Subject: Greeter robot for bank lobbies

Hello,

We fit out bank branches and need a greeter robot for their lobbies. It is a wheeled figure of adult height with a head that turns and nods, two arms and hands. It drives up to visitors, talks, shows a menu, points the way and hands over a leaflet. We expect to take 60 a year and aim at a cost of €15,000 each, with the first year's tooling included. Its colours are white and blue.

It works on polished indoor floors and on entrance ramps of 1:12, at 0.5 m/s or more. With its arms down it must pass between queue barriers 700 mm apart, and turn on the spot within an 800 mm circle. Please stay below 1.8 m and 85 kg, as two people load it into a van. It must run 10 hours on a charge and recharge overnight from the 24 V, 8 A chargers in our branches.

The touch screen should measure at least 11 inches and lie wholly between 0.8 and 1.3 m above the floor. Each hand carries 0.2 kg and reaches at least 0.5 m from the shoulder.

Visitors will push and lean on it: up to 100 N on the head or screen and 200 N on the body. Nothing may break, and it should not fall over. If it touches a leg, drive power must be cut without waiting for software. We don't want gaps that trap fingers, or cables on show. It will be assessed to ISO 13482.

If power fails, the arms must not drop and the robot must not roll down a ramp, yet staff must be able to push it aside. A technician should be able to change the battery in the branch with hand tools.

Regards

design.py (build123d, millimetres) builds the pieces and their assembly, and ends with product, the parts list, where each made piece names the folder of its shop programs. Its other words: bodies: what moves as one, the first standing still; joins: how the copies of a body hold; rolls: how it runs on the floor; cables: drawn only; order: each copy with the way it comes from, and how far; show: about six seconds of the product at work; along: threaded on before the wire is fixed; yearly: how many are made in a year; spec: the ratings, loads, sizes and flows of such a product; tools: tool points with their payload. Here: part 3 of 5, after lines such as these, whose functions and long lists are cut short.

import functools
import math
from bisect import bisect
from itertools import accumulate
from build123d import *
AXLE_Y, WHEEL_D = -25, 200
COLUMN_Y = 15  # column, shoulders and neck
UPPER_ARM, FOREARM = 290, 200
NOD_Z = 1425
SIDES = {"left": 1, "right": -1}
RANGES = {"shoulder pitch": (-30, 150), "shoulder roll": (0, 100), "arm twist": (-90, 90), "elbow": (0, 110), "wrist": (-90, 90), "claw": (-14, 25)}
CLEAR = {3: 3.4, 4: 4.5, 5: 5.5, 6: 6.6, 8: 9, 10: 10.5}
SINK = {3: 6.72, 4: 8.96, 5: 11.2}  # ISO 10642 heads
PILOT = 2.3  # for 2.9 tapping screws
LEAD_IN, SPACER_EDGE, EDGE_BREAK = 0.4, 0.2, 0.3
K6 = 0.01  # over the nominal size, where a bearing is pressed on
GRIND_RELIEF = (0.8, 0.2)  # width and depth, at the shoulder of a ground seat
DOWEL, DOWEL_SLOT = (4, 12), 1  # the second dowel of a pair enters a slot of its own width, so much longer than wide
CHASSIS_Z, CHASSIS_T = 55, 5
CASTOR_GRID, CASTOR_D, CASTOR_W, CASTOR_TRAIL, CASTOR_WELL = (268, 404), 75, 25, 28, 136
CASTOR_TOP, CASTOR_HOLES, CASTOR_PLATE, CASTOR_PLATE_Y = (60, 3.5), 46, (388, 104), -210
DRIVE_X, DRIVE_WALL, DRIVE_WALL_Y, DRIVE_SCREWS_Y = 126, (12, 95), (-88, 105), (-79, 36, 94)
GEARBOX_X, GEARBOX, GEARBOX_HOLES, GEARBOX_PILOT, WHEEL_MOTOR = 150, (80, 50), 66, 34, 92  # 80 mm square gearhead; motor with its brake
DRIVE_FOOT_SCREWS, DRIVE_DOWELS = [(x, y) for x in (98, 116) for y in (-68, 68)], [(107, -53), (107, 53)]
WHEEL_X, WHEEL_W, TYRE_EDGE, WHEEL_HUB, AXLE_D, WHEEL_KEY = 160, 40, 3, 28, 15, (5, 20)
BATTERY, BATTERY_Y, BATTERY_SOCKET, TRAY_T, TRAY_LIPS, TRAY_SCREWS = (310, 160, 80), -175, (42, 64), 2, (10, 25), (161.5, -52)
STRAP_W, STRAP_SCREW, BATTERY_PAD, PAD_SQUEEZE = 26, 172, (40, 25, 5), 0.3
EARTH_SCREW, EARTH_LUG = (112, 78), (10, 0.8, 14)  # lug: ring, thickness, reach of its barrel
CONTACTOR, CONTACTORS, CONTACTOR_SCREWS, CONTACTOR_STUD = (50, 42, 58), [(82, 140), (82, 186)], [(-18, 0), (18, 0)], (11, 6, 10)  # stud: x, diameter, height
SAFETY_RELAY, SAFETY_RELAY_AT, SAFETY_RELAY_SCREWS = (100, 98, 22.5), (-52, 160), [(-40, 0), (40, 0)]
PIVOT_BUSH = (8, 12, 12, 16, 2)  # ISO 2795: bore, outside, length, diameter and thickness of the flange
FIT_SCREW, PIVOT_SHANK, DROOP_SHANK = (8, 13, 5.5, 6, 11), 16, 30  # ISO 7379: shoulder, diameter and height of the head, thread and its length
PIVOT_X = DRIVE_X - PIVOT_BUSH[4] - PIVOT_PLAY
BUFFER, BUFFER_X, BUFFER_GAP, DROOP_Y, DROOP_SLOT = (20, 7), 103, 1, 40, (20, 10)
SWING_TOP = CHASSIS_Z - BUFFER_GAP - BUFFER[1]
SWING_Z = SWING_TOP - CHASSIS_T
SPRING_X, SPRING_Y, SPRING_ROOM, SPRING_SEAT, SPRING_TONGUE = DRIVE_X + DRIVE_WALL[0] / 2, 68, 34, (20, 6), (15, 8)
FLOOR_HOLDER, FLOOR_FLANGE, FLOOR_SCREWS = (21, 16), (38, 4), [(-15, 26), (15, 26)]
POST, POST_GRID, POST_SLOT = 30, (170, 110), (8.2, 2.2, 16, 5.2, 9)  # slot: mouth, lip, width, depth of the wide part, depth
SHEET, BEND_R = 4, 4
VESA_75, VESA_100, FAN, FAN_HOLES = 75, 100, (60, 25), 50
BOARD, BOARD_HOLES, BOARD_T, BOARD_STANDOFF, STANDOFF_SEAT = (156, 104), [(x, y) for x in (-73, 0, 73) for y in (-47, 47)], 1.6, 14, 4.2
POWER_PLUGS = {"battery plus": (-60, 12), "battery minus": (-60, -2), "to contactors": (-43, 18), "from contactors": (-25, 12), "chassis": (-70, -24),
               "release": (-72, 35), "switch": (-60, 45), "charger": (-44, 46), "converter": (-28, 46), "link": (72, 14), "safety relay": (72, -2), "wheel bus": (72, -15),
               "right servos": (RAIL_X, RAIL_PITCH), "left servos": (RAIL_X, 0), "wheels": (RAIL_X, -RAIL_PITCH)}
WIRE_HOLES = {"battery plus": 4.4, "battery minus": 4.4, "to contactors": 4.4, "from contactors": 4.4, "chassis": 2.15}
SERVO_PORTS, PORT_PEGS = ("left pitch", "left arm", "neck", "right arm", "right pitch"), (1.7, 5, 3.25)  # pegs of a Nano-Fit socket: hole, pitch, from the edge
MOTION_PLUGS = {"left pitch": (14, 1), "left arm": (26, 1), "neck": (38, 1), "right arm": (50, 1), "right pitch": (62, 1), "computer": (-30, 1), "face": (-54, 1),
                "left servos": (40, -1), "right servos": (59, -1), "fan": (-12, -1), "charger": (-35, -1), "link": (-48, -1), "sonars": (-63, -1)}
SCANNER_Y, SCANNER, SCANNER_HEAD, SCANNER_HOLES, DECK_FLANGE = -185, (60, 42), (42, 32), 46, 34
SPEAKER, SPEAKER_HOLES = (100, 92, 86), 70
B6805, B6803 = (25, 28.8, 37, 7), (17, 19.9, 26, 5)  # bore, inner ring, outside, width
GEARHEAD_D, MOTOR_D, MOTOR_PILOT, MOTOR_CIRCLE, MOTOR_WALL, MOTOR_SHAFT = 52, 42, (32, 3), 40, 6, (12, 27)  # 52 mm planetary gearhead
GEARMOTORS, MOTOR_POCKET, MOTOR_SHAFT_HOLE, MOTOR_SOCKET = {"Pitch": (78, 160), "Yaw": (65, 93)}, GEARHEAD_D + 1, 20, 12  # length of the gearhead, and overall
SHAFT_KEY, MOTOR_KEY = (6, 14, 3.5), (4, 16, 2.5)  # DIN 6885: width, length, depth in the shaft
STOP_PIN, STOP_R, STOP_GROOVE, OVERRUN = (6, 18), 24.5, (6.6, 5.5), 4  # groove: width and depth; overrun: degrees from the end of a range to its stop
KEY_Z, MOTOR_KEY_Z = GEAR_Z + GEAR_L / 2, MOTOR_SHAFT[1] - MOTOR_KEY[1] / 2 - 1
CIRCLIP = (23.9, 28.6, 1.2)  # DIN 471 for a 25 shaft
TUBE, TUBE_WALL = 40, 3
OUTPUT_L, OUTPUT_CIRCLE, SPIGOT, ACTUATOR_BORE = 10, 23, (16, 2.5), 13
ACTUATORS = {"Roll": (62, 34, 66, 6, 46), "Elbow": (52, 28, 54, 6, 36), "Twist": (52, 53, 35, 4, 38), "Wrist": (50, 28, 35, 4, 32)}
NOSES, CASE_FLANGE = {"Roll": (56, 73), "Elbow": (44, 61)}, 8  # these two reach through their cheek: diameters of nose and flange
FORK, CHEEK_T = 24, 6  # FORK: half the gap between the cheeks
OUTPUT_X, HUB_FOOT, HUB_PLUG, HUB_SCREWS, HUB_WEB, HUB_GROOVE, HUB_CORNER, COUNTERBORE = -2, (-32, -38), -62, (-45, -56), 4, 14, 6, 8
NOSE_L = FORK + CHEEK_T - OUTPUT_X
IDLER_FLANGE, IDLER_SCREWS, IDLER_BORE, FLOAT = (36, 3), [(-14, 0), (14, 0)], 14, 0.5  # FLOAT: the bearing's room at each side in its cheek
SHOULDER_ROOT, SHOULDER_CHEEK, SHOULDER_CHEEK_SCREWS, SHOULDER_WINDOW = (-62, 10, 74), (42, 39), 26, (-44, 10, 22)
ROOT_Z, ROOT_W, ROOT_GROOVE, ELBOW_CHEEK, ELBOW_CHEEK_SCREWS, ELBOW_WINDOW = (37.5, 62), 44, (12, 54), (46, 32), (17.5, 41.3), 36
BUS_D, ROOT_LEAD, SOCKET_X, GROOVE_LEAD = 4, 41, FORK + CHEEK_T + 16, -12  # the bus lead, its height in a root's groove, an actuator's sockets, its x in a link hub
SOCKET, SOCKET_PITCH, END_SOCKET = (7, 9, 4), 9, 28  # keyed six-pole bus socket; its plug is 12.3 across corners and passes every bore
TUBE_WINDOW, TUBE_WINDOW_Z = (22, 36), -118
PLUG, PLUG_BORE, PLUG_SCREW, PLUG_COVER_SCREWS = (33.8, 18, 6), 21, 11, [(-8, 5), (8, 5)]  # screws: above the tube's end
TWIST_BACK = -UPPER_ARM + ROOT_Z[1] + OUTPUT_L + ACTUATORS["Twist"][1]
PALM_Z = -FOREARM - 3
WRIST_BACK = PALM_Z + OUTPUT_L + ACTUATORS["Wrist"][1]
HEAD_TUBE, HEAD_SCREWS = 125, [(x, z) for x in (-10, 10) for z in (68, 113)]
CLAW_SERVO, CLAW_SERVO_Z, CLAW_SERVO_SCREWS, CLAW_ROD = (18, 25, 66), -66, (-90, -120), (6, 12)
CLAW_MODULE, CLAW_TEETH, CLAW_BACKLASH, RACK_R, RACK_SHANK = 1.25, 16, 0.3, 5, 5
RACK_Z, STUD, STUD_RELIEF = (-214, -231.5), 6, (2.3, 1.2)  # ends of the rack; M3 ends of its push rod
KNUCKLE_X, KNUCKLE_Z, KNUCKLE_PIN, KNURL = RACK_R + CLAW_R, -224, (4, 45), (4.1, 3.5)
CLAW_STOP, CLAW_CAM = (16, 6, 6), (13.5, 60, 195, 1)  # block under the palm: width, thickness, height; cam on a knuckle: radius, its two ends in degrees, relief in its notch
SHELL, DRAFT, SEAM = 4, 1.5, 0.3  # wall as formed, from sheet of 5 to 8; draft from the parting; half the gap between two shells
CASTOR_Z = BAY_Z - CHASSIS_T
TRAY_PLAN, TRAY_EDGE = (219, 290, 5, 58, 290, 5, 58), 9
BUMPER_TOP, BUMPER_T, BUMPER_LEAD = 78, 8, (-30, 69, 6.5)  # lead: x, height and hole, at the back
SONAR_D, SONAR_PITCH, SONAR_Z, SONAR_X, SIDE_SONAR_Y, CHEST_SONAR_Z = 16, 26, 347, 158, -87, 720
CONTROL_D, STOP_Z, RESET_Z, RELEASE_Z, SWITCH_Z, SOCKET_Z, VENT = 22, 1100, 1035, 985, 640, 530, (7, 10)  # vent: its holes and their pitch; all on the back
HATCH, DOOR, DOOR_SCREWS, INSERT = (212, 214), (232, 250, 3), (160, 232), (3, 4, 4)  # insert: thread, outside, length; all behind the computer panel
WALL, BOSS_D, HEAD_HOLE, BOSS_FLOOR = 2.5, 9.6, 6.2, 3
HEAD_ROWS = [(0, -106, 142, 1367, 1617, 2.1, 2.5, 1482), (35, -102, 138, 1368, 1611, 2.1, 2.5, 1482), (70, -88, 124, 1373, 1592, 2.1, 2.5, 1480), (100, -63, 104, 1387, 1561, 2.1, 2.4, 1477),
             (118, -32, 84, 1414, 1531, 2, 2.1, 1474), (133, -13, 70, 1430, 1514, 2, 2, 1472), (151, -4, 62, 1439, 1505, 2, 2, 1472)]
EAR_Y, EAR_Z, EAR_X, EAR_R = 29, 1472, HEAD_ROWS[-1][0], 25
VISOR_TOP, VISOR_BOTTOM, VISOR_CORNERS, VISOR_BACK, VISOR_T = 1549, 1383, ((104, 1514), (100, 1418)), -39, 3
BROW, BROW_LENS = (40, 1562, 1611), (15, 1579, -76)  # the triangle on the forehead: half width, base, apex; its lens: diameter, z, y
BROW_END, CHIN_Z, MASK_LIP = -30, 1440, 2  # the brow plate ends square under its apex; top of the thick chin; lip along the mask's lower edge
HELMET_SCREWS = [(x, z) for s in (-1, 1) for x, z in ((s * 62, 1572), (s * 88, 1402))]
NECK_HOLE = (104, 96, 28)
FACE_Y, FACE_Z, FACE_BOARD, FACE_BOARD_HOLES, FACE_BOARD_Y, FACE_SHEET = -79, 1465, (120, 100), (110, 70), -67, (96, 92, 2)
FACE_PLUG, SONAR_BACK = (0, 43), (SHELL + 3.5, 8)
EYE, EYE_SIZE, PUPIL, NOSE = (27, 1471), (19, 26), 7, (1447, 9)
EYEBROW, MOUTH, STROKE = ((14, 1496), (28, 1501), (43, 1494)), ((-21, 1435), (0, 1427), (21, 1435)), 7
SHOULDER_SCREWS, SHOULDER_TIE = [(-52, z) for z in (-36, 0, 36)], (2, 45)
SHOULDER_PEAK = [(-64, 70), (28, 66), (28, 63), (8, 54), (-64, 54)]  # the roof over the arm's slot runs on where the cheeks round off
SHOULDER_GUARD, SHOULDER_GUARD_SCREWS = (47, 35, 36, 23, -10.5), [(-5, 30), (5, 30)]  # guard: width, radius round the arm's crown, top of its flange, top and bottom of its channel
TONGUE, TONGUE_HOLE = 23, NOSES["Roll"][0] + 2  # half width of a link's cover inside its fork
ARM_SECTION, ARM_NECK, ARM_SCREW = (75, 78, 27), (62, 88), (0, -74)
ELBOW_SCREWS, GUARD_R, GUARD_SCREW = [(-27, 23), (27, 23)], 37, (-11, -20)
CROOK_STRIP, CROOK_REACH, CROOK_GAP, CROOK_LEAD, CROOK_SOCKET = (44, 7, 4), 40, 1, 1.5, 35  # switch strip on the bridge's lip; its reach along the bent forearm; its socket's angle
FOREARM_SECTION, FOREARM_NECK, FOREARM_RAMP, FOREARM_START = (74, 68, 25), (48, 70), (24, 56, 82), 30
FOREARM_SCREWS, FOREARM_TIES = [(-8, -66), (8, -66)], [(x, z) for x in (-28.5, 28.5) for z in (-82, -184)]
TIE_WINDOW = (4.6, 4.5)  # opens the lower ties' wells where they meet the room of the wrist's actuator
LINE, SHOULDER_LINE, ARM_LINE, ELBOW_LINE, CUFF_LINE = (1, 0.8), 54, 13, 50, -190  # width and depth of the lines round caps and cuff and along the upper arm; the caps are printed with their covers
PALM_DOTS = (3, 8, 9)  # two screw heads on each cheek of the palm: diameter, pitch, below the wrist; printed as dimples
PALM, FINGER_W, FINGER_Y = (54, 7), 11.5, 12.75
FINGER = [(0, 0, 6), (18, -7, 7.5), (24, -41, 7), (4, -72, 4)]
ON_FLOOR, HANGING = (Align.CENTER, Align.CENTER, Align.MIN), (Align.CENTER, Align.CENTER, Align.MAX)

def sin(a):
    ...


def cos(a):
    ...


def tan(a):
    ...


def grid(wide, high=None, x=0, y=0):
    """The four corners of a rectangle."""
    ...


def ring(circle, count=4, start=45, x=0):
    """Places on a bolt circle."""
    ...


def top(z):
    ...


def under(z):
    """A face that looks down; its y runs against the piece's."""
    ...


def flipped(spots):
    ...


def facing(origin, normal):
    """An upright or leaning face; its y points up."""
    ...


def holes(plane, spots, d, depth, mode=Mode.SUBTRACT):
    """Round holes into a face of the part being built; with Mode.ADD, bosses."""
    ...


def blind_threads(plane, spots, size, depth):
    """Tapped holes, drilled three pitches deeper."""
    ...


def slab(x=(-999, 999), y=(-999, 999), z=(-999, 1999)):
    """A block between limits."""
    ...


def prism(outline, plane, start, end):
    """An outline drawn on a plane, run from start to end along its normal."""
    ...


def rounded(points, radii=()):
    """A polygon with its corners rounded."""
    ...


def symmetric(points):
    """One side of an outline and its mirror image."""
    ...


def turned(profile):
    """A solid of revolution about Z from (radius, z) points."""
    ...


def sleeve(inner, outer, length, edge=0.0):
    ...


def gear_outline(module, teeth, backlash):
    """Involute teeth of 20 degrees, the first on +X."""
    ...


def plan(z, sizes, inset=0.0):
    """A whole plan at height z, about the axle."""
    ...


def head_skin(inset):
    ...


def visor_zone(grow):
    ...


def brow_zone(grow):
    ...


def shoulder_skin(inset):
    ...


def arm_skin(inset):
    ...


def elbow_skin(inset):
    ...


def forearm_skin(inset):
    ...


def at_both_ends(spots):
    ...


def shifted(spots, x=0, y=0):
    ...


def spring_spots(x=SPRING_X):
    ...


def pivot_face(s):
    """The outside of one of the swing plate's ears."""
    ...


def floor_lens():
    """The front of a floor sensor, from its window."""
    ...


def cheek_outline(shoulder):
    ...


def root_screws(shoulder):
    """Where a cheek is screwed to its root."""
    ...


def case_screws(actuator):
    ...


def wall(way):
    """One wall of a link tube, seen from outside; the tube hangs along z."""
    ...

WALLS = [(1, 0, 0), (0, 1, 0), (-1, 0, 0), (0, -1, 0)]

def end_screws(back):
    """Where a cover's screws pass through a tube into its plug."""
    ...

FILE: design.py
def link_tube(end, plugged=True):
    """Square tube from a link hub down to z = end; the leads come out to the next actuator's sockets through a window."""
    with BuildPart() as tube:
        with BuildSketch(top(HUB_FOOT[1])):
            Rectangle(TUBE, TUBE)
            Rectangle(TUBE - 2 * TUBE_WALL, TUBE - 2 * TUBE_WALL, mode=Mode.SUBTRACT)
        extrude(amount=end - HUB_FOOT[1])
        for way in WALLS[1::2]:
            holes(wall(way), [(0, z) for z in HUB_SCREWS], CLEAR[4], TUBE_WALL)
        if plugged:
            for way in WALLS:
                holes(wall(way), [(0, end + PLUG_SCREW)], CLEAR[4], TUBE_WALL)
            with BuildSketch(wall((-1, 0, 0))) as window, Locations((0, TUBE_WINDOW_Z)):
                RectangleRounded(*TUBE_WINDOW, 7)
            extrude(window.sketch, -TUBE_WALL, mode=Mode.SUBTRACT)
    return tube.part


def make_upper_arm_tube():
    with BuildPart() as tube:
        add(link_tube(TWIST_BACK + PLUG[2]))
        for way in WALLS[1::2]:
            holes(wall(way), [ARM_SCREW], 3, TUBE_WALL)
            holes(wall(way), end_screws(TWIST_BACK), CLEAR[3], TUBE_WALL)
    return tube.part


def make_forearm_tube():
    with BuildPart() as tube:
        add(link_tube(WRIST_BACK + PLUG[2]))
        holes(wall((0, 1, 0)), FOREARM_SCREWS, 3, TUBE_WALL)
        holes(wall((0, 1, 0)), end_screws(WRIST_BACK), CLEAR[3], TUBE_WALL)
        holes(wall((0, -1, 0)), [(0, z) for z in CLAW_SERVO_SCREWS], CLEAR[3], TUBE_WALL)
    return tube.part


def make_head_tube():
    with BuildPart() as tube:
        add(link_tube(-HEAD_TUBE, False))
        holes(wall((0, -1, 0)), flipped(HEAD_SCREWS), 3, TUBE_WALL)
    return tube.part


def make_tube_plug():
    """Closes a link tube and carries the next actuator by its back."""
    wide, long, flange = PLUG
    with BuildPart() as plug:
        with BuildSketch():
            RectangleRounded(TUBE, TUBE, 2)
        extrude(amount=flange)
        with BuildSketch(top(flange)):
            RectangleRounded(wide, wide, 2)
        extrude(amount=long)
        chamfer(plug.edges().group_by(Axis.Z)[-1], LEAD_IN)
        holes(top(flange + long), [(0, 0)], PLUG_BORE, flange + long)
        holes(top(flange + long), case_screws("Twist"), CLEAR[3], flange + long)
        for way in WALLS:
            holes(facing(Vector(way) * (wide / 2), way), [(0, flange + PLUG_SCREW)], 4, 8)
        for way in WALLS[1::2]:
            blind_threads(facing(Vector(way) * (wide / 2), way), end_screws(0), 3, 5)
    return plug.part


def idler_profile():
    """The outside of an idler as (radius, z), from the floor of its seat in the link hub; the journal is 17 k6."""
    flange, collar, seat, e = IDLER_FLANGE[0] / 2 - 0.02, B6803[1] / 2 - 0.2, (B6803[0] + K6) / 2, LEAD_IN
    floor, gap, (wide, deep) = -IDLER_FLANGE[1], FORK - TUBE / 2, GRIND_RELIEF
    relief = [(seat - deep, gap + FLOAT), (seat - deep, gap + FLOAT + wide), (seat, gap + FLOAT + wide)]
    return [(flange - e, floor), (flange, floor + e), (flange, 0), (collar, 0), (collar, gap + FLOAT), *relief, (seat, gap + CHEEK_T - e), (seat - e, gap + CHEEK_T)]


def make_idler():
    profile = idler_profile()
    with BuildPart() as idler:
        add(turned([(IDLER_BORE / 2, profile[0][1]), *profile, (IDLER_BORE / 2, profile[-1][1])]))
        holes(Plane.XY, IDLER_SCREWS, CLEAR[3], IDLER_FLANGE[1])
    return idler.part


# ================================================================ arm covers
def screw_wells(plane, spots, deep, floor=BOSS_FLOOR):
    """Wells for M3 or tapping screws in bosses that end on a plane; the heads lie on its outer side."""
    holes(plane.offset(floor + 1), spots, CLEAR[3], floor + 1 + SEAM)
    holes(plane.offset(deep), spots, HEAD_HOLE, deep - floor)


def seam_pads(seam, spots):
    """The bosses of two halves meet, while their skins leave a seam."""
    holes(seam, spots, BOSS_D - 2, SEAM, Mode.ADD)


def scribe(skin, axis, at):
    """A line round the cover being built, where a plane across x, y or z meets its skin."""
    wide, deep = LINE
    add(slab(**{axis: (at - wide / 2, at + wide / 2)}) - skin(deep), mode=Mode.SUBTRACT)

def shoulder_cover(way):
    """One half of the shoulder housing, a closed cheek beside the arm's slot, which is open to the chest below; the back half (way 1) takes the tie screw."""
    seat, sweep, rise = FORK + CHEEK_T, ARM_SECTION[0] / 2 + 1.5, RANGES["shoulder roll"][1] - 90
    plate, seam = Plane.XZ.offset(-way * seat), Plane.XZ.offset(-way * SEAM)
    if way > 0:
        plate, seam = (facing(p.origin, (0, 1, 0)) for p in (plate, seam))
    spots, tie = [(-way * x, z) for x, z in SHOULDER_SCREWS], [(-way * SHOULDER_TIE[0], SHOULDER_TIE[1])]
    armpit = [(-sweep, -sweep), (-99, -sweep), (-99, -99), (99, -99)]
    slot = rounded([(-sweep, sweep / cos(rise) - sweep * tan(rise)), *armpit, (99, sweep / cos(rise) + 99 * tan(rise))], (sweep - 1,))
    with BuildPart() as room:
        add(shoulder_skin(WALL))
        add(slab((SHOULDER_ROOT[0] - 1, SHOULDER_ROOT[0] + 3), (-60, 60), (-50, 50)))
        add(slab(y=sorted((way * seat, way * (seat + WALL)))), mode=Mode.SUBTRACT)
        holes(plate.offset(60), spots, BOSS_D, 60)
        holes(seam.offset(90), tie, BOSS_D, 91)
    with BuildPart() as cover:
        add(shoulder_skin(0))
        add(slab((SHOULDER_PEAK[3][0], 99), (-seat, seat)), mode=Mode.SUBTRACT)  # only the peak roofs the slot's mouth, 25 clear of the raised arm
        add(prism(rounded(SHOULDER_PEAK, (0, 1.5, 1.5)), Plane.XZ, -seat, seat))
        add(slab((SHOULDER_ROOT[0] + 0.5, 99), sorted((way * SEAM, way * 99))), mode=Mode.INTERSECT)
        add(room.part, mode=Mode.SUBTRACT)
        add(prism(slot, Plane.XZ, -seat, seat), mode=Mode.SUBTRACT)
        with BuildSketch(Plane.XZ.offset(-way * (seat - 1))):
            Circle(NOSES["Roll"][1] / 2 + 1)
            with Locations((SHOULDER_WINDOW[0] / 2, 0)):
                RectangleRounded(6 - SHOULDER_WINDOW[0], SHOULDER_WINDOW[2] + 4, 3)
            with Locations(*[(-y - 3, x) for x, y in root_screws(True)]):  # for the heads of the cheek's screws
                SlotOverall(15, 9)
        extrude(amount=WALL + 2, dir=(0, way, 0), mode=Mode.SUBTRACT)
        scribe(shoulder_skin, "y", way * SHOULDER_LINE)
        screw_wells(plate, spots, 60)
        seam_pads(seam, tie)
        if way > 0:
            holes(seam.offset(14), tie, PILOT, 15)
        else:
            screw_wells(seam, tie, 90)
    return cover.part


def make_shoulder_front_cover():
    return shoulder_cover(-1)


def make_shoulder_back_cover():
    return shoulder_cover(1)


def make_shoulder_guard():
    """A channel on the shoulder's root that hides the leads across the fork; it follows the arm's crown too closely for a finger."""
    (wide, radius, tip, high, low), root = SHOULDER_GUARD, sum(SHOULDER_ROOT[:2])
    seat, out = root + WALL, 2 - radius
    with BuildPart() as guard:
        add(prism(rounded([(root, low), (out, low), (out, high), (seat, high), (seat, tip), (root, tip)]), Plane.XZ, -wide / 2, wide / 2))
        add(slab(x=(root - 1, -radius - WALL), z=(low + WALL, high - WALL)), mode=Mode.SUBTRACT)
        holes(Plane.XZ.offset(30), [(0, 0)], 2 * radius, 60)
        holes(facing((seat, 0, 0), (1, 0, 0)), SHOULDER_GUARD_SCREWS, CLEAR[3], WALL)
    return guard.part


def make_upper_arm_cover():
    """The outer half; the inner one is the same piece."""
    seat, screws = wall((1, 0, 0)), [ARM_SCREW, *end_screws(TWIST_BACK)]
    with BuildPart() as room:
        add(arm_skin(WALL))
        holes(seat.offset(30), screws, BOSS_D, 30)
    with BuildPart() as cover:
        add(arm_skin(0))
        add(slab(x=(SEAM, 99)), mode=Mode.INTERSECT)
        add(room.part, mode=Mode.SUBTRACT)
        scribe(arm_skin, "x", ARM_LINE)
        holes(Plane.XZ.offset(50), [(0, 0)], TONGUE_HOLE, 100)
        screw_wells(seat, screws, 30)
    return cover.part


def crook_face():
    """The middle of the bridge's lip, which lies parallel to the fully bent forearm and looks at it."""
    bend, off = RANGES["elbow"][1], FOREARM_RAMP[0] + CROOK_GAP + CROOK_STRIP[2]
    along, across = Vector(0, -sin(bend), -cos(bend)), Vector(0, -cos(bend), sin(bend))
    return Plane(along * CROOK_REACH + across * off, x_dir=(1, 0, 0), z_dir=-across)


def crook_lead():
    """y and z at which the lead leaves the end of the switch strip."""
    return tuple(crook_face().offset(CROOK_STRIP[2] / 2).origin)[1:]


def elbow_cover(s):
    """The blue block, parted beside the slot: s = 1 is the bridge with the drive's cheek, -1 the idler's cheek."""
    plate = facing((s * (FORK + CHEEK_T), 0, 0), (s, 0, 0))
    bend = RANGES["elbow"][1]
    clear, heel = FOREARM_RAMP[0] + CROOK_GAP + CROOK_STRIP[2], -20
    lip = [(-60, (clear - 60 * cos(bend)) / sin(bend)), (0, clear / sin(bend))]
    slot = rounded([*lip, (0, heel), (60, heel), (60, -60), (-60, -60)])
    with BuildPart() as room:
        add(elbow_skin(WALL))
        for k in (-1, 1):
            add(slab(x=sorted((k * FORK, k * (FORK + WALL)))), mode=Mode.SUBTRACT)
        add(slab((-FORK, FORK), (-99, 0)), mode=Mode.SUBTRACT)  # the lip is solid
        add(prism(Face(cheek_outline(False).outer_wire().offset_2d(0.6)), Plane.YZ, -FORK - CHEEK_T, FORK + CHEEK_T))
        with BuildPart(mode=Mode.SUBTRACT):
            holes(plate.offset(40), ELBOW_SCREWS, BOSS_D - 1, 40, Mode.ADD)
    with BuildPart() as cover:
        add(elbow_skin(0))
        add(slab(x=(SEAM - FORK, 99) if s > 0 else (-99, -FORK - SEAM)), mode=Mode.INTERSECT)
        add(room.part, mode=Mode.SUBTRACT)
        add(prism(slot, Plane.YZ, -FORK, FORK), mode=Mode.SUBTRACT)
        add(slab((-FORK - 0.5, FORK + 0.5), (-ROOT_W / 2 - 0.5, ROOT_W / 2 + 0.5), (ROOT_Z[0] - 0.5, 99)), mode=Mode.SUBTRACT)
        if s > 0:
            scribe(elbow_skin, "x", ELBOW_LINE)
            holes(Plane.YZ.offset(FORK + WALL), [crook_lead()], 2 * CROOK_LEAD, WALL)
        screw_wells(plate, ELBOW_SCREWS, 40)
    return cover.part


def make_elbow_bridge_cover():
    return elbow_cover(1)


def make_elbow_side_cover():
    return elbow_cover(-1)


def make_elbow_guard():
    """A drum on the forearm that keeps the front of the slot shut through the whole bend."""
    seat = wall((0, -1, 0))
    with BuildPart() as guard:
        with BuildSketch(Plane.YZ):
            Circle(GUARD_R)
            add(rounded([(-50, 0.3 - FOREARM_START), (-TUBE / 2, 0.3 - FOREARM_START), (-TUBE / 2, TUBE / 2 + 0.3), (-8, TUBE / 2 + 0.3), (-8, 50), (-50, 50)]), mode=Mode.INTERSECT)
        extrude(amount=TONGUE, both=True)
        with BuildSketch(Plane.YZ):
            Circle(GUARD_R - WALL)
            add(rounded([(-50, -13), (-TUBE / 2 + 1, -13), (-TUBE / 2 + 1, 13), (-50, 13)]), mode=Mode.INTERSECT)
        extrude(amount=TONGUE - WALL, both=True, mode=Mode.SUBTRACT)
        holes(Plane.YZ.offset(TONGUE), [(0, 0)], NOSES["Elbow"][0] + 2, TONGUE - OUTPUT_X)
        screw_wells(seat, [GUARD_SCREW], 30)
    return guard.part


def forearm_cover(way):
    """The back half (way 1) is screwed to the tube, and its four tie screws draw the front half on."""
    seat, seam = wall((0, 1, 0)), facing((0, way * SEAM, 0), (0, way, 0))
    screws = FOREARM_SCREWS + end_screws(WRIST_BACK)
    with BuildPart() as room:
        add(forearm_skin(WALL))
        holes(seam.offset(50), FOREARM_TIES, BOSS_D - 1, 51)
        if way > 0:
            holes(seat.offset(30), screws, BOSS_D, 30)
    with BuildPart() as cover:
        add(forearm_skin(0))
        add(slab(y=sorted((way * SEAM, way * 99)), z=(-999, -FOREARM_START)), mode=Mode.INTERSECT)
        add(room.part, mode=Mode.SUBTRACT)
        scribe(forearm_skin, "z", CUFF_LINE)
        seam_pads(seam, FOREARM_TIES)
        holes(top(WALL + 1 - FOREARM), [(0, 0)], ACTUATORS["Wrist"][4] + 2, WALL + 2)
        holes(top(WRIST_BACK + 1), [(0, 0)], ACTUATORS["Wrist"][0] + 1, ACTUATORS["Wrist"][1] + 3)
        if way > 0:
            screw_wells(seat, screws, 30)
            screw_wells(seam, FOREARM_TIES, 50)
            (x, z), (wide, high) = FOREARM_TIES[-1], TIE_WINDOW
            add(slab((-x, x), (SEAM + BOSS_FLOOR, SEAM + BOSS_FLOOR + high), (z - wide / 2, z + wide / 2)), mode=Mode.SUBTRACT)
        else:
            holes(seam.offset(11), FOREARM_TIES, PILOT, 12)
            holes(wall((0, -1, 0)).offset(WALL), [(0, z) for z in HUB_SCREWS], 9, WALL)  # for the heads of the hub's screws
    return cover.part


def make_forearm_front_cover():
    return forearm_cover(-1)


def make_forearm_back_cover():
    return forearm_cover(1)


# ================================================================ hand
def make_palm():
    wide, thick = PALM
    deep = KNUCKLE_PIN[1]
    inside = FINGER_Y + FINGER_W / 2 + 0.5
    with BuildPart() as palm:
        with BuildSketch(top(PALM_Z)):
            RectangleRounded(wide, deep, 5)
        extrude(amount=-thick)
        for y in (inside, -deep / 2):
            with BuildSketch(Plane.XZ.offset(y)):
                with Locations(*[(s * KNUCKLE_X, (KNUCKLE_Z + PALM_Z) / 2 - 3) for s in (-1, 1)]):
                    RectangleRounded(12, PALM_Z - KNUCKLE_Z + 6, 5.5)
                with Locations((0, PALM_Z - 6.5)):
                    Rectangle(wide - 10, 13)
            extrude(amount=deep / 2 - inside)
        with Locations(*[(0, way * (inside - CLAW_STOP[1] / 2), PALM_Z - thick) for way in (-1, 1)]):
            Box(*CLAW_STOP, align=HANGING)
        holes(top(PALM_Z), [(0, 0)], SPIGOT[0] + 0.3, SPIGOT[1] + 0.3)
        holes(top(PALM_Z), [(0, 0)], RACK_SHANK + 0.5, thick)  # guides the push rod
        holes(top(PALM_Z), ring(OUTPUT_CIRCLE), CLEAR[4], thick)
        holes(Plane.XZ.offset(deep / 2), [(s * KNUCKLE_X, KNUCKLE_Z) for s in (-1, 1)], KNUCKLE_PIN[0], deep)
        for way in (-1, 1):
            holes(facing((0, way * deep / 2, PALM_Z - PALM_DOTS[2]), (0, way, 0)), [(k * PALM_DOTS[1] / 2, 0) for k in (-1, 1)], PALM_DOTS[0], 1)
    return palm.part


def stop_cam_outline():
    """Its notch meets the palm's block from below just past the shut claw, and from the side just past the open one."""
    (radius, start, end, relief), (shut, opened) = CLAW_CAM, RANGES["claw"]
    x, z, far = CLAW_STOP[0] / 2 - KNUCKLE_X, PALM_Z - PALM[1] - CLAW_STOP[2] - KNUCKLE_Z, 2 * radius
    flanks = [(OVERRUN - shut, [(-far, z), (x + relief, z)]), (-OVERRUN - opened, [(x, z - relief), (x, far)])]
    with BuildSketch() as outline:
        Circle(radius)
        add(rounded([(0, 0), *[(far * cos(a), far * sin(a)) for a in (start, (start + end) / 2, end)]]), mode=Mode.INTERSECT)
        add(rounded([(u * cos(a) - v * sin(a), u * sin(a) + v * cos(a)) for a, ends in flanks for u, v in ends]), mode=Mode.SUBTRACT)
    return outline.face()


def digits(places):
    """Fingers on one hub with a toothed sector and a stop cam at each end; the knuckle pin is y, the sector looks toward -x."""
    with BuildPart() as part:
        holes(Plane.XZ.offset(FINGER_Y + FINGER_W / 2), [(0, 0)], 2 * FINGER[0][2] - 1, 2 * FINGER_Y + FINGER_W, Mode.ADD)
        with BuildSketch(Plane.XZ):
            add(gear_outline(CLAW_MODULE, CLAW_TEETH, CLAW_BACKLASH))
            add(rounded([(0, 0), *[(20 * cos(a), 20 * sin(a)) for a in (123.75, 180, 236.25)]]), mode=Mode.INTERSECT)
        extrude(amount=4, both=True)
        end = FINGER_Y + FINGER_W / 2
        add([prism(stop_cam_outline(), Plane.XZ, y, y + CLAW_STOP[1]) for y in (-end, end - CLAW_STOP[1])])
        for y in places:
            for k, ((x0, z0, r0), (x1, z1, r1)) in enumerate(zip(FINGER, FINGER[1:])):
                across = Vector(z0 - z1, x1 - x0).normalized()
                with BuildSketch(Plane.XZ.offset(-y)):
                    add(rounded([(x + s * r * across.X, z + s * r * across.Y) for x, z, r, s in ((x0, z0, r0 - 0.4, 1), (x0, z0, r0 - 0.4, -1), (x1, z1, r1 - 0.4, -1), (x1, z1, r1 - 0.4, 1))]))
                    for x, z, r in ((x0, z0, r0), (x1, z1, r1)):
                        with Locations((x, z)):
                            Circle(r - 0.2 * k)
                extrude(amount=FINGER_W / 2 - (0.8, 0, 1.2)[k], both=True)
            for s in (-1, 1):
                holes(facing((0, y + s * FINGER_W / 2, 0), (0, s, 0)), [(-s * x, z) for x, z, _ in FINGER[1:3]], 3.5, 1)
        holes(Plane.XZ.offset(30), [(0, 0)], KNUCKLE_PIN[0] + 0.3, 60)
    return part.part


def make_thumb():
    return digits((0,))


def make_finger_pair():
    return digits((-FINGER_Y, FINGER_Y))


def rack_grooves():
    """The gaps of the claw's round rack as (radius, z) corners; one lies level with the knuckles."""
    step, tip, root = math.pi * CLAW_MODULE, RACK_R + CLAW_MODULE, RACK_R - 1.25 * CLAW_MODULE
    gap = lambda r: step / 4 + CLAW_BACKLASH / 4 + (r - RACK_R) * tan(20)
    return [[(r, KNUCKLE_Z + k * step + s * gap(r)) for r, s in ((tip, 1), (root, 1), (root, -1), (tip, -1))] for k in (2, 1, 0, -1, -2)]


def make_claw_rack():
    """Round, so that it drives the fingers at any angle of the wrist."""
    teeth = [corner for groove in rack_grooves() for corner in groove][:-2]
    with BuildPart() as rack:
        add(turned([(0, RACK_Z[0]), (teeth[0][0], RACK_Z[0]), *teeth, (teeth[-1][0], RACK_Z[1]), (0, RACK_Z[1])]))
        blind_threads(top(RACK_Z[0]), [(0, 0)], 3, STUD + 2)
    return rack.part


def push_rod_ends():
    return CLAW_SERVO_Z - CLAW_SERVO[2] - CLAW_ROD[1], RACK_Z[0]


def make_push_rod():
    high, low = push_rod_ends()
    relief, wide = STUD_RELIEF
    stud = [(RACK_SHANK / 2, 0), (relief / 2, 0), (relief / 2, wide), (1.5, wide), (1.5, STUD - LEAD_IN), (1.5 - LEAD_IN, STUD), (0, STUD)]
    with BuildPart() as rod:
        add(turned([(r, high + z) for r, z in stud[::-1]] + [(r, low - z) for r, z in stud]))
    return rod.part


# ================================================================ head
def neck_opening():
    with BuildPart() as opening:
        with BuildSketch(top(HEAD_ROWS[0][3] - 5)), Locations((0, COLUMN_Y)):
            RectangleRounded(*NECK_HOLE)
        extrude(amount=30)
    return opening.part


def helmet_half(way):
    seam = facing((0, EAR_Y + way * SEAM, 0), (0, way, 0))
    seat = facing((0, COLUMN_Y + TUBE / 2, NOD_Z), (0, 1, 0))
    with BuildPart() as room:
        add(head_skin(WALL))
        add(slab(x=(WALL - EAR_X, EAR_X - WALL)), mode=Mode.INTERSECT)
        holes(seam.offset(130), HELMET_SCREWS, BOSS_D, 131)
        if way > 0:
            (x0, z0), *_, (x1, z1) = HEAD_SCREWS
            with BuildSketch(seat) as webs, Locations((0, (z0 + z1) / 2)):  # a box of webs ties the four bosses
                Rectangle(x1 - x0 + WALL, z1 - z0 + WALL)
                Rectangle(x1 - x0 - WALL, z1 - z0 - WALL, mode=Mode.SUBTRACT)
            extrude(webs.sketch, 130, mode=Mode.SUBTRACT)
            holes(seat.offset(130), HEAD_SCREWS, BOSS_D + 1, 130)
    with BuildPart() as half:
        add(head_skin(0))
        add(slab(y=sorted((EAR_Y + way * SEAM, way * 999))), mode=Mode.INTERSECT)
        add(room.part, mode=Mode.SUBTRACT)
        for s in (-1, 1):
            holes(facing((s * (EAR_X + 1), EAR_Y, EAR_Z), (s, 0, 0)), [(0, 0)], 2 * EAR_R, 20)
        add(neck_opening(), mode=Mode.SUBTRACT)
        seam_pads(seam, HELMET_SCREWS)
        if way > 0:
            screw_wells(seam, HELMET_SCREWS, 130)
            screw_wells(seat, HEAD_SCREWS, 130)
        else:
            holes(seam.offset(11), HELMET_SCREWS, PILOT, 12)
    return half.part


def head_layer(outer, inner, zone):
    """What lies between two insets of the head, inside a zone."""
    with BuildPart() as layer:
        add(head_skin(outer))
        add(zone, mode=Mode.INTERSECT)
        add(head_skin(inner), mode=Mode.SUBTRACT)
    return layer.part


def make_helmet_front():
    """A raised rim frames the visor, which is bonded onto a ledge inside it; in the chin the ledge's wall runs on to a square end."""
    rim = 8
    with BuildPart() as helmet:
        add(helmet_half(-1))
        add(head_layer(-1.5, WALL / 2, visor_zone(rim)))
        add(head_layer(WALL / 2, VISOR_T + WALL, visor_zone(rim) + slab(y=(-150, VISOR_BACK + rim), z=(0, CHIN_Z))))
        add(neck_opening(), mode=Mode.SUBTRACT)
        with BuildPart(mode=Mode.SUBTRACT):
            add(visor_zone(0.4))
            add(head_skin(VISOR_T + 0.2), mode=Mode.SUBTRACT)
        add(visor_zone(-6), mode=Mode.SUBTRACT)
        add(brow_zone(0.1), mode=Mode.SUBTRACT)
    return helmet.part


def make_helmet_back():
    return helmet_half(1)


def make_visor():
    return head_layer(0, VISOR_T, visor_zone(0))


def make_brow_plate():
    d, z, _ = BROW_LENS
    with BuildPart() as plate:
        add(head_skin(-1))
        add(brow_zone(0), mode=Mode.INTERSECT)
        with BuildPart(mode=Mode.SUBTRACT):
            add(head_skin(WALL))
            holes(Plane.XZ.offset(150), [(0, z)], d + 4, 150 - 46)
        holes(Plane.XZ.offset(150), [(0, z)], d + 0.2, 150)
    return plate.part


def make_ear_cap():
    """Recessed in the ear; its flange lies inside the helmet's halves."""
    with BuildPart() as cap:
        add(turned([(0, -2), (EAR_R + 2, -2), (EAR_R + 2, 0), (EAR_R - 0.3, 0), (EAR_R - 0.3, 2), (EAR_R - 3, 2), (EAR_R - 4, 0.3), (0, 0.3)]))
    return cap.part


def face_outlines():
    """Eyes with their pupils on a stalk, brows, nose and mouth, from the front."""
    with BuildSketch() as face:
        with Locations(*[(s * EYE[0], EYE[1]) for s in (-1, 1)]):
            SlotOverall(EYE_SIZE[1], EYE_SIZE[0], rotation=90)
            Circle(PUPIL / 2, mode=Mode.SUBTRACT)
            Rectangle(1.5, EYE_SIZE[1], align=(Align.CENTER, Align.MIN), mode=Mode.SUBTRACT)
        with Locations((0, NOSE[0])):
            Circle(NOSE[1] / 2)
        for stroke in (MOUTH, EYEBROW, [(-x, z) for x, z in EYEBROW]):
            SlotArc(Edge.make_three_point_arc(*stroke), STROKE)
    return face.faces()


def make_face_mask():
    """A black dish behind the visor with a flat front; the lamps shine through its openings."""
    outer = VISOR_T + WALL + 0.15
    bosses = grid(*FACE_BOARD_HOLES, y=FACE_Z)
    seat = Plane.XZ.offset(-FACE_BOARD_Y + BOARD_T)
    with BuildPart() as mask:
        add(head_skin(outer))
        add(visor_zone(0), mode=Mode.INTERSECT)
        add(slab(y=(FACE_Y, 0)), mode=Mode.INTERSECT)
        with BuildPart(mode=Mode.SUBTRACT):
            add(head_skin(outer + 2))
            add(slab(y=(FACE_Y + 2, 9)), mode=Mode.INTERSECT)
            add(Pos(0, 1, MASK_LIP) * visor_zone(0), mode=Mode.INTERSECT)
            holes(seat.offset(30), bosses, 7, 30)
        add([prism(opening, Plane.XZ, 60, 99) for opening in face_outlines()], mode=Mode.SUBTRACT)
        holes(seat.offset(9), bosses, PILOT, 9)
    return mask.part


def make_face_diffuser():
    with BuildPart() as sheet:
        with BuildSketch():
            RectangleRounded(*FACE_SHEET[:2], 12)
        extrude(amount=FACE_SHEET[2])
    return sheet.part


def bare_board(size, corner, spots):
    with BuildPart() as board:
        with BuildSketch():
            RectangleRounded(*size, corner)
        extrude(amount=BOARD_T)
        holes(top(BOARD_T), spots, 3.2, BOARD_T)
    return board.part


def make_face_board():
    return bare_board(FACE_BOARD, 18, grid(*FACE_BOARD_HOLES))


def make_power_board():
    with BuildPart() as board:
        add(bare_board(BOARD, 3, BOARD_HOLES))
        for name, d in WIRE_HOLES.items():  # these leads are soldered in
            holes(top(BOARD_T), [POWER_PLUGS[name]], d, BOARD_T)
    return board.part


def make_motion_board():
    d, pitch, inset = PORT_PEGS
    with BuildPart() as board:
        add(bare_board(BOARD, 3, BOARD_HOLES))
        holes(top(BOARD_T), [(MOTION_PLUGS[name][0] + k * pitch / 2, BOARD[1] / 2 - inset) for name in SERVO_PORTS for k in (-1, 1)], d, BOARD_T)
    return board.part


# ================================================================ bought parts
HEADS = {"ISO4762": {3: (5.5, 3), 4: (7, 4), 5: (8.5, 5), 6: (10, 6), 8: (13, 8)}, "ISO7380": {3: (5.7, 1.65), 4: (7.6, 2.2), 5: (9.5, 2.75), 6: (10.5, 3.3)}}


def make_screw(name):
    """A standard screw by its name, bearing on z = 0."""
    kind, size = name.split()
    d, length = (float(v) for v in size.lstrip("M").split("x"))
    r, key = d / 2, 0.6 * d
    shank = [(0, -length), (r - 0.1 * d, -length), (r, 0.1 * d - length)]
    with BuildPart() as screw:
        if kind == "TAPPING":
            crown = 2.4
            add(turned([(0, -length), (0.3, -length), (r, 2.3 - length), (r, 0), (2.75, 0), (2.75, 1.4), (1.8, crown), (0, crown)]))
        elif kind == "ISO4026":
            crown, key = 0, 0.5 * d
            add(turned([*shank, (r, 0), (0, 0)]))
        elif kind == "ISO10642":
            crown = 0
            add(turned([*shank, (r, r - SINK[d] / 2), (SINK[d] / 2, 0), (0, 0)]))
        else:
            wide, crown = HEADS[kind][d]
            side = [(wide / 2, 0.9 * crown), (0.45 * wide, crown)] if kind == "ISO4762" else [(wide / 2, 0.15 * crown), (0.42 * wide, 0.55 * crown), (0.4 * d, crown)]
            add(turned([*shank, (r, 0), (wide / 2, 0), *side, (0, crown)]))
        with BuildSketch(top(crown)):
            RegularPolygon(key / 2, 6, major_radius=False)
        extrude(amount=-0.35 * d, mode=Mode.SUBTRACT)
    return screw.part


def make_pin(d, length):
    return turned([(0, 0), (0.4 * d, 0), (d / 2, 0.1 * d), (d / 2, length - 0.1 * d), (0.4 * d, length), (0, length)])


def make_knuckle_pin():
    with BuildPart() as pin:
        add(make_pin(*KNUCKLE_PIN))
        holes(top(KNUCKLE_PIN[1]), [(0, 0)], *KNURL, Mode.ADD)
    return pin.part


def make_earth_lug():
    wide, thick, reach = EARTH_LUG
    with BuildPart() as lug:
        add(sleeve(5.3, wide, thick))
        add(slab((-2, 2), (-reach, -4), (0, thick)))
        add(slab((-2, 2), (-reach, 7 - reach), (0, 3)))
    return lug.part


def make_battery_pad():
    with BuildPart() as pad:
        Box(*BATTERY_PAD, align=HANGING)
    return pad.part


def make_crook_strip():
    with BuildPart() as strip:
        Box(*CROOK_STRIP, align=ON_FLOOR)
        fillet(strip.edges().filter_by(Axis.X).group_by(Axis.Z)[-1], 2)
    return strip.part


def make_buffer():
    with BuildPart() as buffer:
        Cylinder(BUFFER[0] / 2, BUFFER[1], align=ON_FLOOR)
    return buffer.part


def make_pivot_bush():
    """Its flange bears on z = 0."""
    bore, outside, long, flange, thick = PIVOT_BUSH
    seat, end = outside / 2 + 0.02, long - thick
    return turned([(bore / 2, -thick), (flange / 2, -thick), (flange / 2, 0), (seat, 0), (seat, end - LEAD_IN), (seat - LEAD_IN, end), (bore / 2 + LEAD_IN, end), (bore / 2, end - LEAD_IN)])


def make_fit_screw(long):
    """A shoulder screw, whose f9 shoulder bears on z = 0."""
    d, head, high, thread, tip = FIT_SCREW
    r = d / 2 - 0.02
    with BuildPart() as screw:
        add(turned([(0, -tip), (thread / 2 - 0.6, -tip), (thread / 2, 0.6 - tip), (thread / 2, 0), (r, 0), (r, long), (head / 2, long), (head / 2, long + high), (0, long + high)]))
        with BuildSketch(top(long + high)):
            RegularPolygon(2, 6, major_radius=False)
        extrude(amount=-3, mode=Mode.SUBTRACT)
    return screw.part


def make_key(wide, long):
    with BuildPart() as key:
        with BuildSketch():
            SlotOverall(long, wide, rotation=90)
        extrude(amount=wide)
    return key.part


def make_nut(thread, flats, high):
    with BuildPart() as nut:
        with BuildSketch():
            RegularPolygon(flats / 2, 6, major_radius=False)
            Circle(thread / 2, mode=Mode.SUBTRACT)
        extrude(amount=high)
    return nut.part


def make_thumb_screw():
    return turned([(0, -10), (2, -10), (2.5, -9.5), (2.5, 0), (5, 0), (5, 7.5), (10, 7.5), (10, 11.5), (0, 11.5)])


def make_door_insert():
    thread, outside, long = INSERT
    return turned([(thread / 2, 0), (thread / 2, -long), (outside / 2, -long), (outside / 2, 0)])


def make_slot_nut():
    """Its face bears on the slot's lips at z = 0; a sprung ball on the slot's floor keeps it where it is put."""
    with BuildPart() as nut:
        add(prism(rounded(symmetric([(7.6, 0), (7.6, -2.7), (4.6, -5.7)])), Plane.XZ, -9, 9))
        with Locations((0, 6, POST_SLOT[1] - POST_SLOT[4] + 2)):
            Sphere(2)
        holes(Plane.XY, [(0, 0)], 5, 6)
    return nut.part


def make_inner_ring(bearing):
    return sleeve(bearing[0], bearing[1], bearing[3])


def make_outer_ring(bearing):
    return sleeve(bearing[1] + 0.1, bearing[2], bearing[3], 0.2)


def make_circlip():
    with BuildPart() as clip:
        add(sleeve(*CIRCLIP))
        add(slab((0, 20), (-1.5, 1.5)), mode=Mode.SUBTRACT)
    return clip.part


def box_unit(size, corner, threads, thread, deep=8):
    """A boxed unit that stands on z = 0 and is screwed on from below."""
    with BuildPart() as unit:
        with BuildSketch():
            RectangleRounded(*size[:2], corner)
        extrude(amount=size[2])
        holes(under(0), threads, thread, deep)
    return unit.part


def sockets(face, count=2, size=SOCKET):
    """A row of keyed sockets in a block that ends at a face of the unit being built."""
    wide, long, deep = size
    with Locations(face):
        Box(count * SOCKET_PITCH + wide - SOCKET_PITCH + 4, long + 1, deep + 5, align=HANGING)
        with GridLocations(SOCKET_PITCH, 0, count, 1):
            Box(wide, long - 1, deep, align=HANGING, mode=Mode.SUBTRACT)


def make_contactor():
    x, d, high = CONTACTOR_STUD
    with BuildPart() as contactor:
        add(box_unit(CONTACTOR, 8, CONTACTOR_SCREWS, 4))
        holes(top(CONTACTOR[2] + high), [(-x, 0), (x, 0)], d, high, Mode.ADD)
        sockets(facing((-CONTACTOR[0] / 2 - 1, 0, SAFETY_RELAY[2] / 2), (-1, 0, 0)), 1)
    return contactor.part


def make_safety_relay():
    with BuildPart() as relay:
        add(box_unit(SAFETY_RELAY, 2, SAFETY_RELAY_SCREWS, 4))
        for x, y in relay_sockets():
            sockets(Plane((x - SAFETY_RELAY_AT[0], y - SAFETY_RELAY_AT[1], SAFETY_RELAY[2] + 1)), 1)
        for _, y in CONTACTORS:
            sockets(facing((SAFETY_RELAY[0] / 2 + 1, y - SAFETY_RELAY_AT[1], SAFETY_RELAY[2] / 2), (1, 0, 0)), 1)
    return relay.part


def relay_sockets():
    """On top of the safety relay: for stop and reset buttons, for the power board, and for the bumper."""
    return shifted([(-38, -35), (-20, -35), (BUMPER_LEAD[0] - SAFETY_RELAY_AT[0], 22)], *SAFETY_RELAY_AT)


def make_wheel_gearmotor():
    wide, long = GEARBOX
    with BuildPart() as motor:
        with BuildSketch():
            RectangleRounded(wide, wide, 6)
        extrude(amount=-long)
        with BuildSketch(top(-long)):
            RectangleRounded(wide - 2, wide - 2, 16)
        extrude(amount=-WHEEL_MOTOR)
        holes(top(3), [(0, 0)], GEARBOX_PILOT, 3, Mode.ADD)
        holes(top(3), [(0, 0)], 20.1, 33)
        holes(Plane.XY, grid(GEARBOX_HOLES), 6, 14)
        sockets(facing((wide / 2, 0, MOTOR_SOCKET - long - WHEEL_MOTOR), (1, 0, 0)), 1, (16, 10, SOCKET[2]))
    return motor.part


def make_wheel_shaft():
    seat = WHEEL_X - GEARBOX_X
    end = seat + WHEEL_HUB - 0.5
    with BuildPart() as shaft:
        add(turned([(0, -30), (10, -30), (10, seat), (AXLE_D / 2, seat), (AXLE_D / 2, end - 0.5), (AXLE_D / 2 - 0.5, end), (0, end)]))
        with BuildSketch(facing((AXLE_D / 2 - 3, 0, seat + WHEEL_HUB / 2), (1, 0, 0))):
            SlotOverall(WHEEL_KEY[1], WHEEL_KEY[0], rotation=90)
        extrude(amount=4, mode=Mode.SUBTRACT)
        holes(top(end), [(0, 0)], 6, 14)
    return shaft.part


def make_drive_wheel():
    r, w = WHEEL_D / 2, WHEEL_W
    with BuildPart() as wheel:
        section = [(AXLE_D / 2 + 0.01, 0), (18, 0), (20, 10), (r - 20, 10), (r - 18, 0), (r, 0), (r, w), (r - 18, w), (r - 20, 17), (20, 17), (18, WHEEL_HUB), (AXLE_D / 2 + 0.01, WHEEL_HUB)]
        revolve(Plane.XZ * rounded(section, (0, 0, 0, 0, 0, TYRE_EDGE, TYRE_EDGE)), Axis.Z)
        holes(top(w), ring(100, 6), 36, w)
        add(slab((0, AXLE_D / 2 + 2.3), (-WHEEL_KEY[0] / 2, WHEEL_KEY[0] / 2)), mode=Mode.SUBTRACT)
    return wheel.part


def make_castor_stem():
    """The top plate with its race and king pin."""
    wide, thick = CASTOR_TOP
    with BuildPart() as stem:
        with BuildSketch():
            RectangleRounded(wide, wide, 6)
        extrude(amount=-thick)
        add(turned([(0, -thick), (22, -thick), (22, -7), (5, -7), (5, -12), (0, -12)]))
        holes(Plane.XY, grid(CASTOR_HOLES), CLEAR[6], thick)
    return stem.part


def make_castor_fork():
    axle, inside = CASTOR_D / 2 - CASTOR_Z, CASTOR_W / 2 + 0.5
    with BuildPart() as fork:
        holes(top(-7), [(0, 0)], 48, 5, Mode.ADD)
        with BuildSketch(Plane.YZ):
            add(rounded([(CASTOR_TRAIL + 12, axle - 9), (CASTOR_TRAIL - 9, axle - 9), (-18, -11), (18, -11)], (7, 7)))
        extrude(amount=inside + 2.5, both=True)
        add(slab(x=(-inside, inside), z=(-199, -12)), mode=Mode.SUBTRACT)
        holes(facing((inside + 1, CASTOR_TRAIL, axle), (1, 0, 0)), [(0, 0)], 8, 2 * inside + 2, Mode.ADD)
        holes(top(-7), [(0, 0)], 10.1, 5)
    return fork.part


def make_castor_wheel():
    with BuildPart() as wheel:
        revolve(Plane.XZ * rounded([(4.05, -CASTOR_W / 2), (CASTOR_D / 2, -CASTOR_W / 2), (CASTOR_D / 2, CASTOR_W / 2), (4.05, CASTOR_W / 2)], (0, 7, 7)), Axis.Z)
    return wheel.part


def make_battery():
    with BuildPart() as pack:
        Box(*BATTERY, align=ON_FLOOR)
        fillet(pack.edges(), 4)
        sockets(facing((BATTERY_SOCKET[0], BATTERY[1] / 2 + 1, BATTERY_SOCKET[1]), (0, 1, 0)), 1, (22, 12, SOCKET[2]))
    return pack.part


def make_bumper():
    with BuildPart() as bumper:
        extrude(plan(CHASSIS_Z, TRAY_PLAN, -BUMPER_T), BUMPER_TOP - CHASSIS_Z, dir=(0, 0, 1))
        fillet(bumper.edges().group_by(Axis.Z)[0] + bumper.edges().group_by(Axis.Z)[-1], 5)
        extrude(plan(CHASSIS_Z, TRAY_PLAN, -0.1), BUMPER_TOP - CHASSIS_Z, dir=(0, 0, 1), mode=Mode.SUBTRACT)
    return bumper.part


def make_scanner():
    with BuildPart() as scanner:
        add(box_unit((SCANNER[0], SCANNER[0], SCANNER[1]), 6, grid(SCANNER_HOLES), 3))
        holes(Plane.XY, [(0, 0)], SCANNER_HEAD[0], SCANNER_HEAD[1] + SHEET, Mode.ADD)
    return scanner.part


def make_speaker():
    with BuildPart() as speaker:
        add(box_unit(SPEAKER, 8, grid(SPEAKER_HOLES), 4))
        with Locations(top(SPEAKER[2])):
            Cone(14, 43, 14, align=HANGING, mode=Mode.SUBTRACT)
    return speaker.part

def make_fan():
    wide, thick = FAN
    with BuildPart() as fan:
        add(box_unit((wide, wide, thick), 4, grid(FAN_HOLES), 4))
        add(Pos(0, 0, 3) * sleeve(24, wide - 3, thick), mode=Mode.SUBTRACT)
        with BuildSketch():
            Circle(wide / 2 - 1.5)
            Circle(12, mode=Mode.SUBTRACT)
            Rectangle(wide, 4, mode=Mode.SUBTRACT)
            Rectangle(4, wide, mode=Mode.SUBTRACT)
        extrude(amount=3, mode=Mode.SUBTRACT)
    return fan.part


def make_sonar():
    """Its two transducers end half a millimetre inside the face at z = 0."""
    with BuildPart() as sonar:
        with BuildSketch(top(-SONAR_BACK[0])):
            RectangleRounded(46, 21, 2)
        extrude(amount=-SONAR_BACK[1])
        pair = [(-SONAR_PITCH / 2, 0), (SONAR_PITCH / 2, 0)]
        holes(top(-0.5), pair, SONAR_D, SONAR_BACK[0], Mode.ADD)
        holes(top(-0.5), pair, SONAR_D - 3, 1)
    return sonar.part


def make_camera(d, long):
    r = d / 2
    return turned([(0, -long), (r, -long), (r, -0.6), (r - 0.6, 0), (0.75 * r, 0), (0.55 * r, -2), (0.3 * r, -2), (0.2 * r, -1.2), (0, -1)])


def make_control(head):
    """A 22 mm panel device; head is its outline above the panel."""
    return turned([(0, -38), (CONTROL_D / 2, -38), (CONTROL_D / 2, 0), (15, 0), *head, (0, head[-1][1])])


def make_gearmotor(name):
    """The shoulder's has its socket underneath, the neck's has two in its back."""
    (head, length), r, big, pilot = GEARMOTORS[name], MOTOR_D / 2, GEARHEAD_D / 2, MOTOR_PILOT[0] / 2 - 0.02
    with BuildPart() as motor:
        add(turned([(0, -length), (r, -length), (r, -head), (big, -head), (big, 0), (pilot, 0), (pilot, 2), (0, 2)]))
        holes(top(2), [(0, 0)], MOTOR_SHAFT[0] + 0.05, 14)
        holes(Plane.XY, ring(MOTOR_CIRCLE), 5, 10)
        if name == "Pitch":
            sockets(facing((0, -r - 1, MOTOR_SOCKET - length), (0, -1, 0)), 1)
        else:
            sockets(under(-length - 1))
    return motor.part


def make_gearmotor_shaft():
    (d, long), (wide, key, deep) = MOTOR_SHAFT, MOTOR_KEY
    with BuildPart() as shaft:
        holes(top(long), [(0, 0)], d - 0.01, long + 12, Mode.ADD)
        with BuildSketch(facing((d / 2 - deep, 0, MOTOR_KEY_Z), (1, 0, 0))):
            SlotOverall(key, wide, rotation=90)
        extrude(amount=deep, mode=Mode.SUBTRACT)
    return shaft.part


def case_threads(name):
    """The face of an actuator's case that is bolted, its holes and their size."""
    return (Plane.XY if name in NOSES else under(-ACTUATORS[name][1])), case_screws(name), 3


def output_face(name):
    return NOSE_L if name in NOSES else OUTPUT_L


def make_actuator_case(name):
    """z = 0 is the flange of one that reaches through a cheek, or the front of one that is bolted by its back; two bus sockets lie on its side."""
    d, long, _, _, output = ACTUATORS[name]
    r, bore, end = d / 2, output / 2 + 0.05, output_face(name)
    if name in NOSES:
        nose, flange = NOSES[name][0] / 2 - 0.02, NOSES[name][1] / 2
        front = [(r, -CASE_FLANGE), (flange, -CASE_FLANGE), (flange, 0), (nose, 0), (nose, end - 3), (nose - 1, end - 2), (bore, end - 2)]
    else:
        front = [(r, 0), (bore + 1.5, 0), (bore + 1.5, 2), (bore, 2)]
    with BuildPart() as case:
        add(turned([(ACTUATOR_BORE / 2, -long), (r - 2, -long), (r, 2 - long), *front, (bore, end - 16), (ACTUATOR_BORE / 2, end - 16)]))
        sockets(facing((0, r + 1, FORK + CHEEK_T - SOCKET_X), (0, 1, 0)) if name in NOSES else Plane((-END_SOCKET, 0, 2 - long), x_dir=(0, 1, 0), z_dir=(0, 0, -1)))
        if name == "Elbow":  # its limit input
            out = Vector(sin(CROOK_SOCKET), cos(CROOK_SOCKET))
            sockets(facing(out * (r + 1) + Vector(0, 0, FORK + CHEEK_T - SOCKET_X), out), 1, (2, 4, SOCKET[2]))
        holes(*case_threads(name), 8)
    return case.part


def make_actuator_output(name):
    r, spigot, face = ACTUATORS[name][4] / 2, SPIGOT[0] / 2 - 0.02, output_face(name)
    end = face + SPIGOT[1]
    with BuildPart() as output:
        add(turned([(ACTUATOR_BORE / 2, face - 16), (r, face - 16), (r, face), (spigot, face), (spigot, end - LEAD_IN), (spigot - LEAD_IN, end), (ACTUATOR_BORE / 2, end)]))
        holes(top(face), ring(OUTPUT_CIRCLE), 4, 11)
    return output.part


def make_claw_servo():
    """Lies against the front wall inside the forearm's tube, with its rod on the tube's axis."""
    wide, deep, long = CLAW_SERVO
    inside = TUBE_WALL - TUBE / 2
    with BuildPart() as servo:
        add(slab((-wide / 2, wide / 2), (inside, inside + deep), (CLAW_SERVO_Z - long, CLAW_SERVO_Z)))
        holes(under(CLAW_SERVO_Z - long), [(0, 0)], CLAW_ROD[0] + 0.1, 26)
        holes(wall((0, -1, 0)).offset(-TUBE_WALL), [(0, z) for z in CLAW_SERVO_SCREWS], 3, 7)
    return servo.part


def make_claw_rod():
    end = CLAW_SERVO_Z - CLAW_SERVO[2] - CLAW_ROD[1]
    with BuildPart() as rod:
        holes(under(end), [(0, 0)], CLAW_ROD[0], CLAW_ROD[1] + 20, Mode.ADD)
        holes(under(end), [(0, 0)], 3, 8)
    return rod.part


# ================================================================ where each copy stands, what it moves with, and the order of assembly
PLACES, BODIES, JOINS = {}, {"frame": []}, []
UP, DOWN, AHEAD, BEHIND, HERE = (0, 0, 1), (0, 0, -1), (0, -1, 0), (0, 1, 0), Location()


def way_in(frame, way):
    """A direction of a frame, in the product's axes."""
    return [round(v, 6) for v in (frame * Pos(way)).position - frame.position]


def point_in(frame, point):
    return [round(v, 3) for v in (frame * Pos(point)).position]


class Bench:
    """A run of assembly steps; places and directions are given in its frame, and copies join its body."""

    def __init__(self, name, frame=HERE, body="frame"):
        self.name, self.frame, self.body, self.steps = name, frame, body, []

    def on(self, frame, body=None):
        """The same run of steps, seen from another link."""
        other = Bench(self.name, frame, body or self.body)
        other.steps = self.steps
        return other

    def copy(self, piece, place=HERE, body=None):
        PLACES.setdefault(piece, []).append(self.frame * Location(place))
        name = f"{piece}-{len(PLACES[piece])}"
        BODIES.setdefault(body or self.body, []).append(name)
        return name

    def step(self, names, way=UP, travel=80, **more):
        self.steps.append({"put": names, "from": way_in(self.frame, way), "travel": travel, **more})
        return names[0] if len(names) == 1 else names

    def put(self, piece, *places, way=UP, travel=80, body=None, **more):
        return self.step([self.copy(piece, place, body) for place in places or [HERE]], way, travel, **more)

    def screw(self, name, face, spots=((0, 0),), travel=40):
        return self.put(name, *[face.location * Pos(spot) for spot in spots], way=tuple(face.z_dir), travel=travel)

    def take(self, other, way=UP, travel=120):
        self.steps.append({"group": other.name, "steps": other.steps})
        self.step(["@" + other.name], way, travel)


def join(a, b, how):
    JOINS.append([a, b, how])


def build_drive(side, s):
    drive = Bench(f"{side} drive", Pos(0, AXLE_Y) * Rot(0, 0, 90 - 90 * s), "swing plate")
    drive.put("Drive bracket")
    axle = drive.on(Plane((s * GEARBOX_X, AXLE_Y, WHEEL_D / 2), x_dir=UP, z_dir=(s, 0, 0)).location)
    axle.step([axle.copy("Wheel gearmotor"), axle.copy("Wheel shaft", body=f"{side} wheel")], DOWN)
    axle.screw("ISO4762 M6x16", top(CHASSIS_T), grid(GEARBOX_HOLES))
    hub = axle.on(axle.frame * Pos(0, 0, WHEEL_X - GEARBOX_X), f"{side} wheel")
    hub.put("Wheel key", facing((AXLE_D / 2 - 3, 0, WHEEL_HUB / 2), (1, 0, 0)), way=(1, 0, 0))
    hub.put("Drive wheel")
    hub.put("Wheel washer", Pos(0, 0, WHEEL_HUB))
    hub.screw("ISO4762 M6x12", top(WHEEL_HUB + 1.6))
    return drive


def fit_swing_plate(bench, walls):
    """Both drives go up into the chassis as one unit, pressed against their springs; three shoulder screws hold it."""
    for wall, s in zip(walls, SIDES.values()):
        join(bench.put("Pivot bush", pivot_face(s).offset(DRIVE_X - PIVOT_X), way=(-s, 0, 0), travel=30), wall, "press")
    swing = Bench("swing plate", body="swing plate")
    plate = swing.put("Swing plate")
    for dowel in swing.put("Dowel", *[Pos(x, y, SWING_TOP + CHASSIS_T - DOWEL[1]) for x, y in at_both_ends(shifted(DRIVE_DOWELS, y=AXLE_Y))]):
        join(dowel, plate, "press")
    for buffer in swing.put("Buffer", *[Pos(x, y, SWING_TOP) for x, y in spring_spots(BUFFER_X)]):
        join(buffer, plate, "glue")
    seats = [Pos(x, y, SWING_TOP) for x, y in spring_spots()]
    swing.put("Spring seat", *seats)
    swing.screw("ISO4762 M6x12", top(SWING_TOP + SPRING_SEAT[1]), spring_spots())
    for side, s in SIDES.items():
        drive = build_drive(side, s)
        swing.take(drive, UP, 120)
        swing.on(drive.frame).screw("ISO7380 M6x10", under(SWING_Z), DRIVE_FOOT_SCREWS)
    swing.put("Drive spring", *seats)
    bench.take(swing, DOWN, 200)
    held = bench.on(HERE, swing.body)
    for s in SIDES.values():
        held.screw("Pivot screw", pivot_face(s))
        held.put("Pivot nut", facing(pivot_face(s).offset(-CHASSIS_T).origin, (-s, 0, 0)), way=(-s, 0, 0), travel=20)
    held.screw("Droop screw", top(SWING_TOP), [(0, DROOP_Y)], 60)


def fit_floor_sensor(bench, face):
    window = bench.on(face.location)
    holder = window.put("Floor sensor holder")
    window.screw("ISO7380 M3x8", top(FLOOR_FLANGE[1]), FLOOR_SCREWS)
    join(window.put("Floor sensor", floor_lens(), way=tuple(-floor_lens().z_dir), travel=30), holder, "glue")
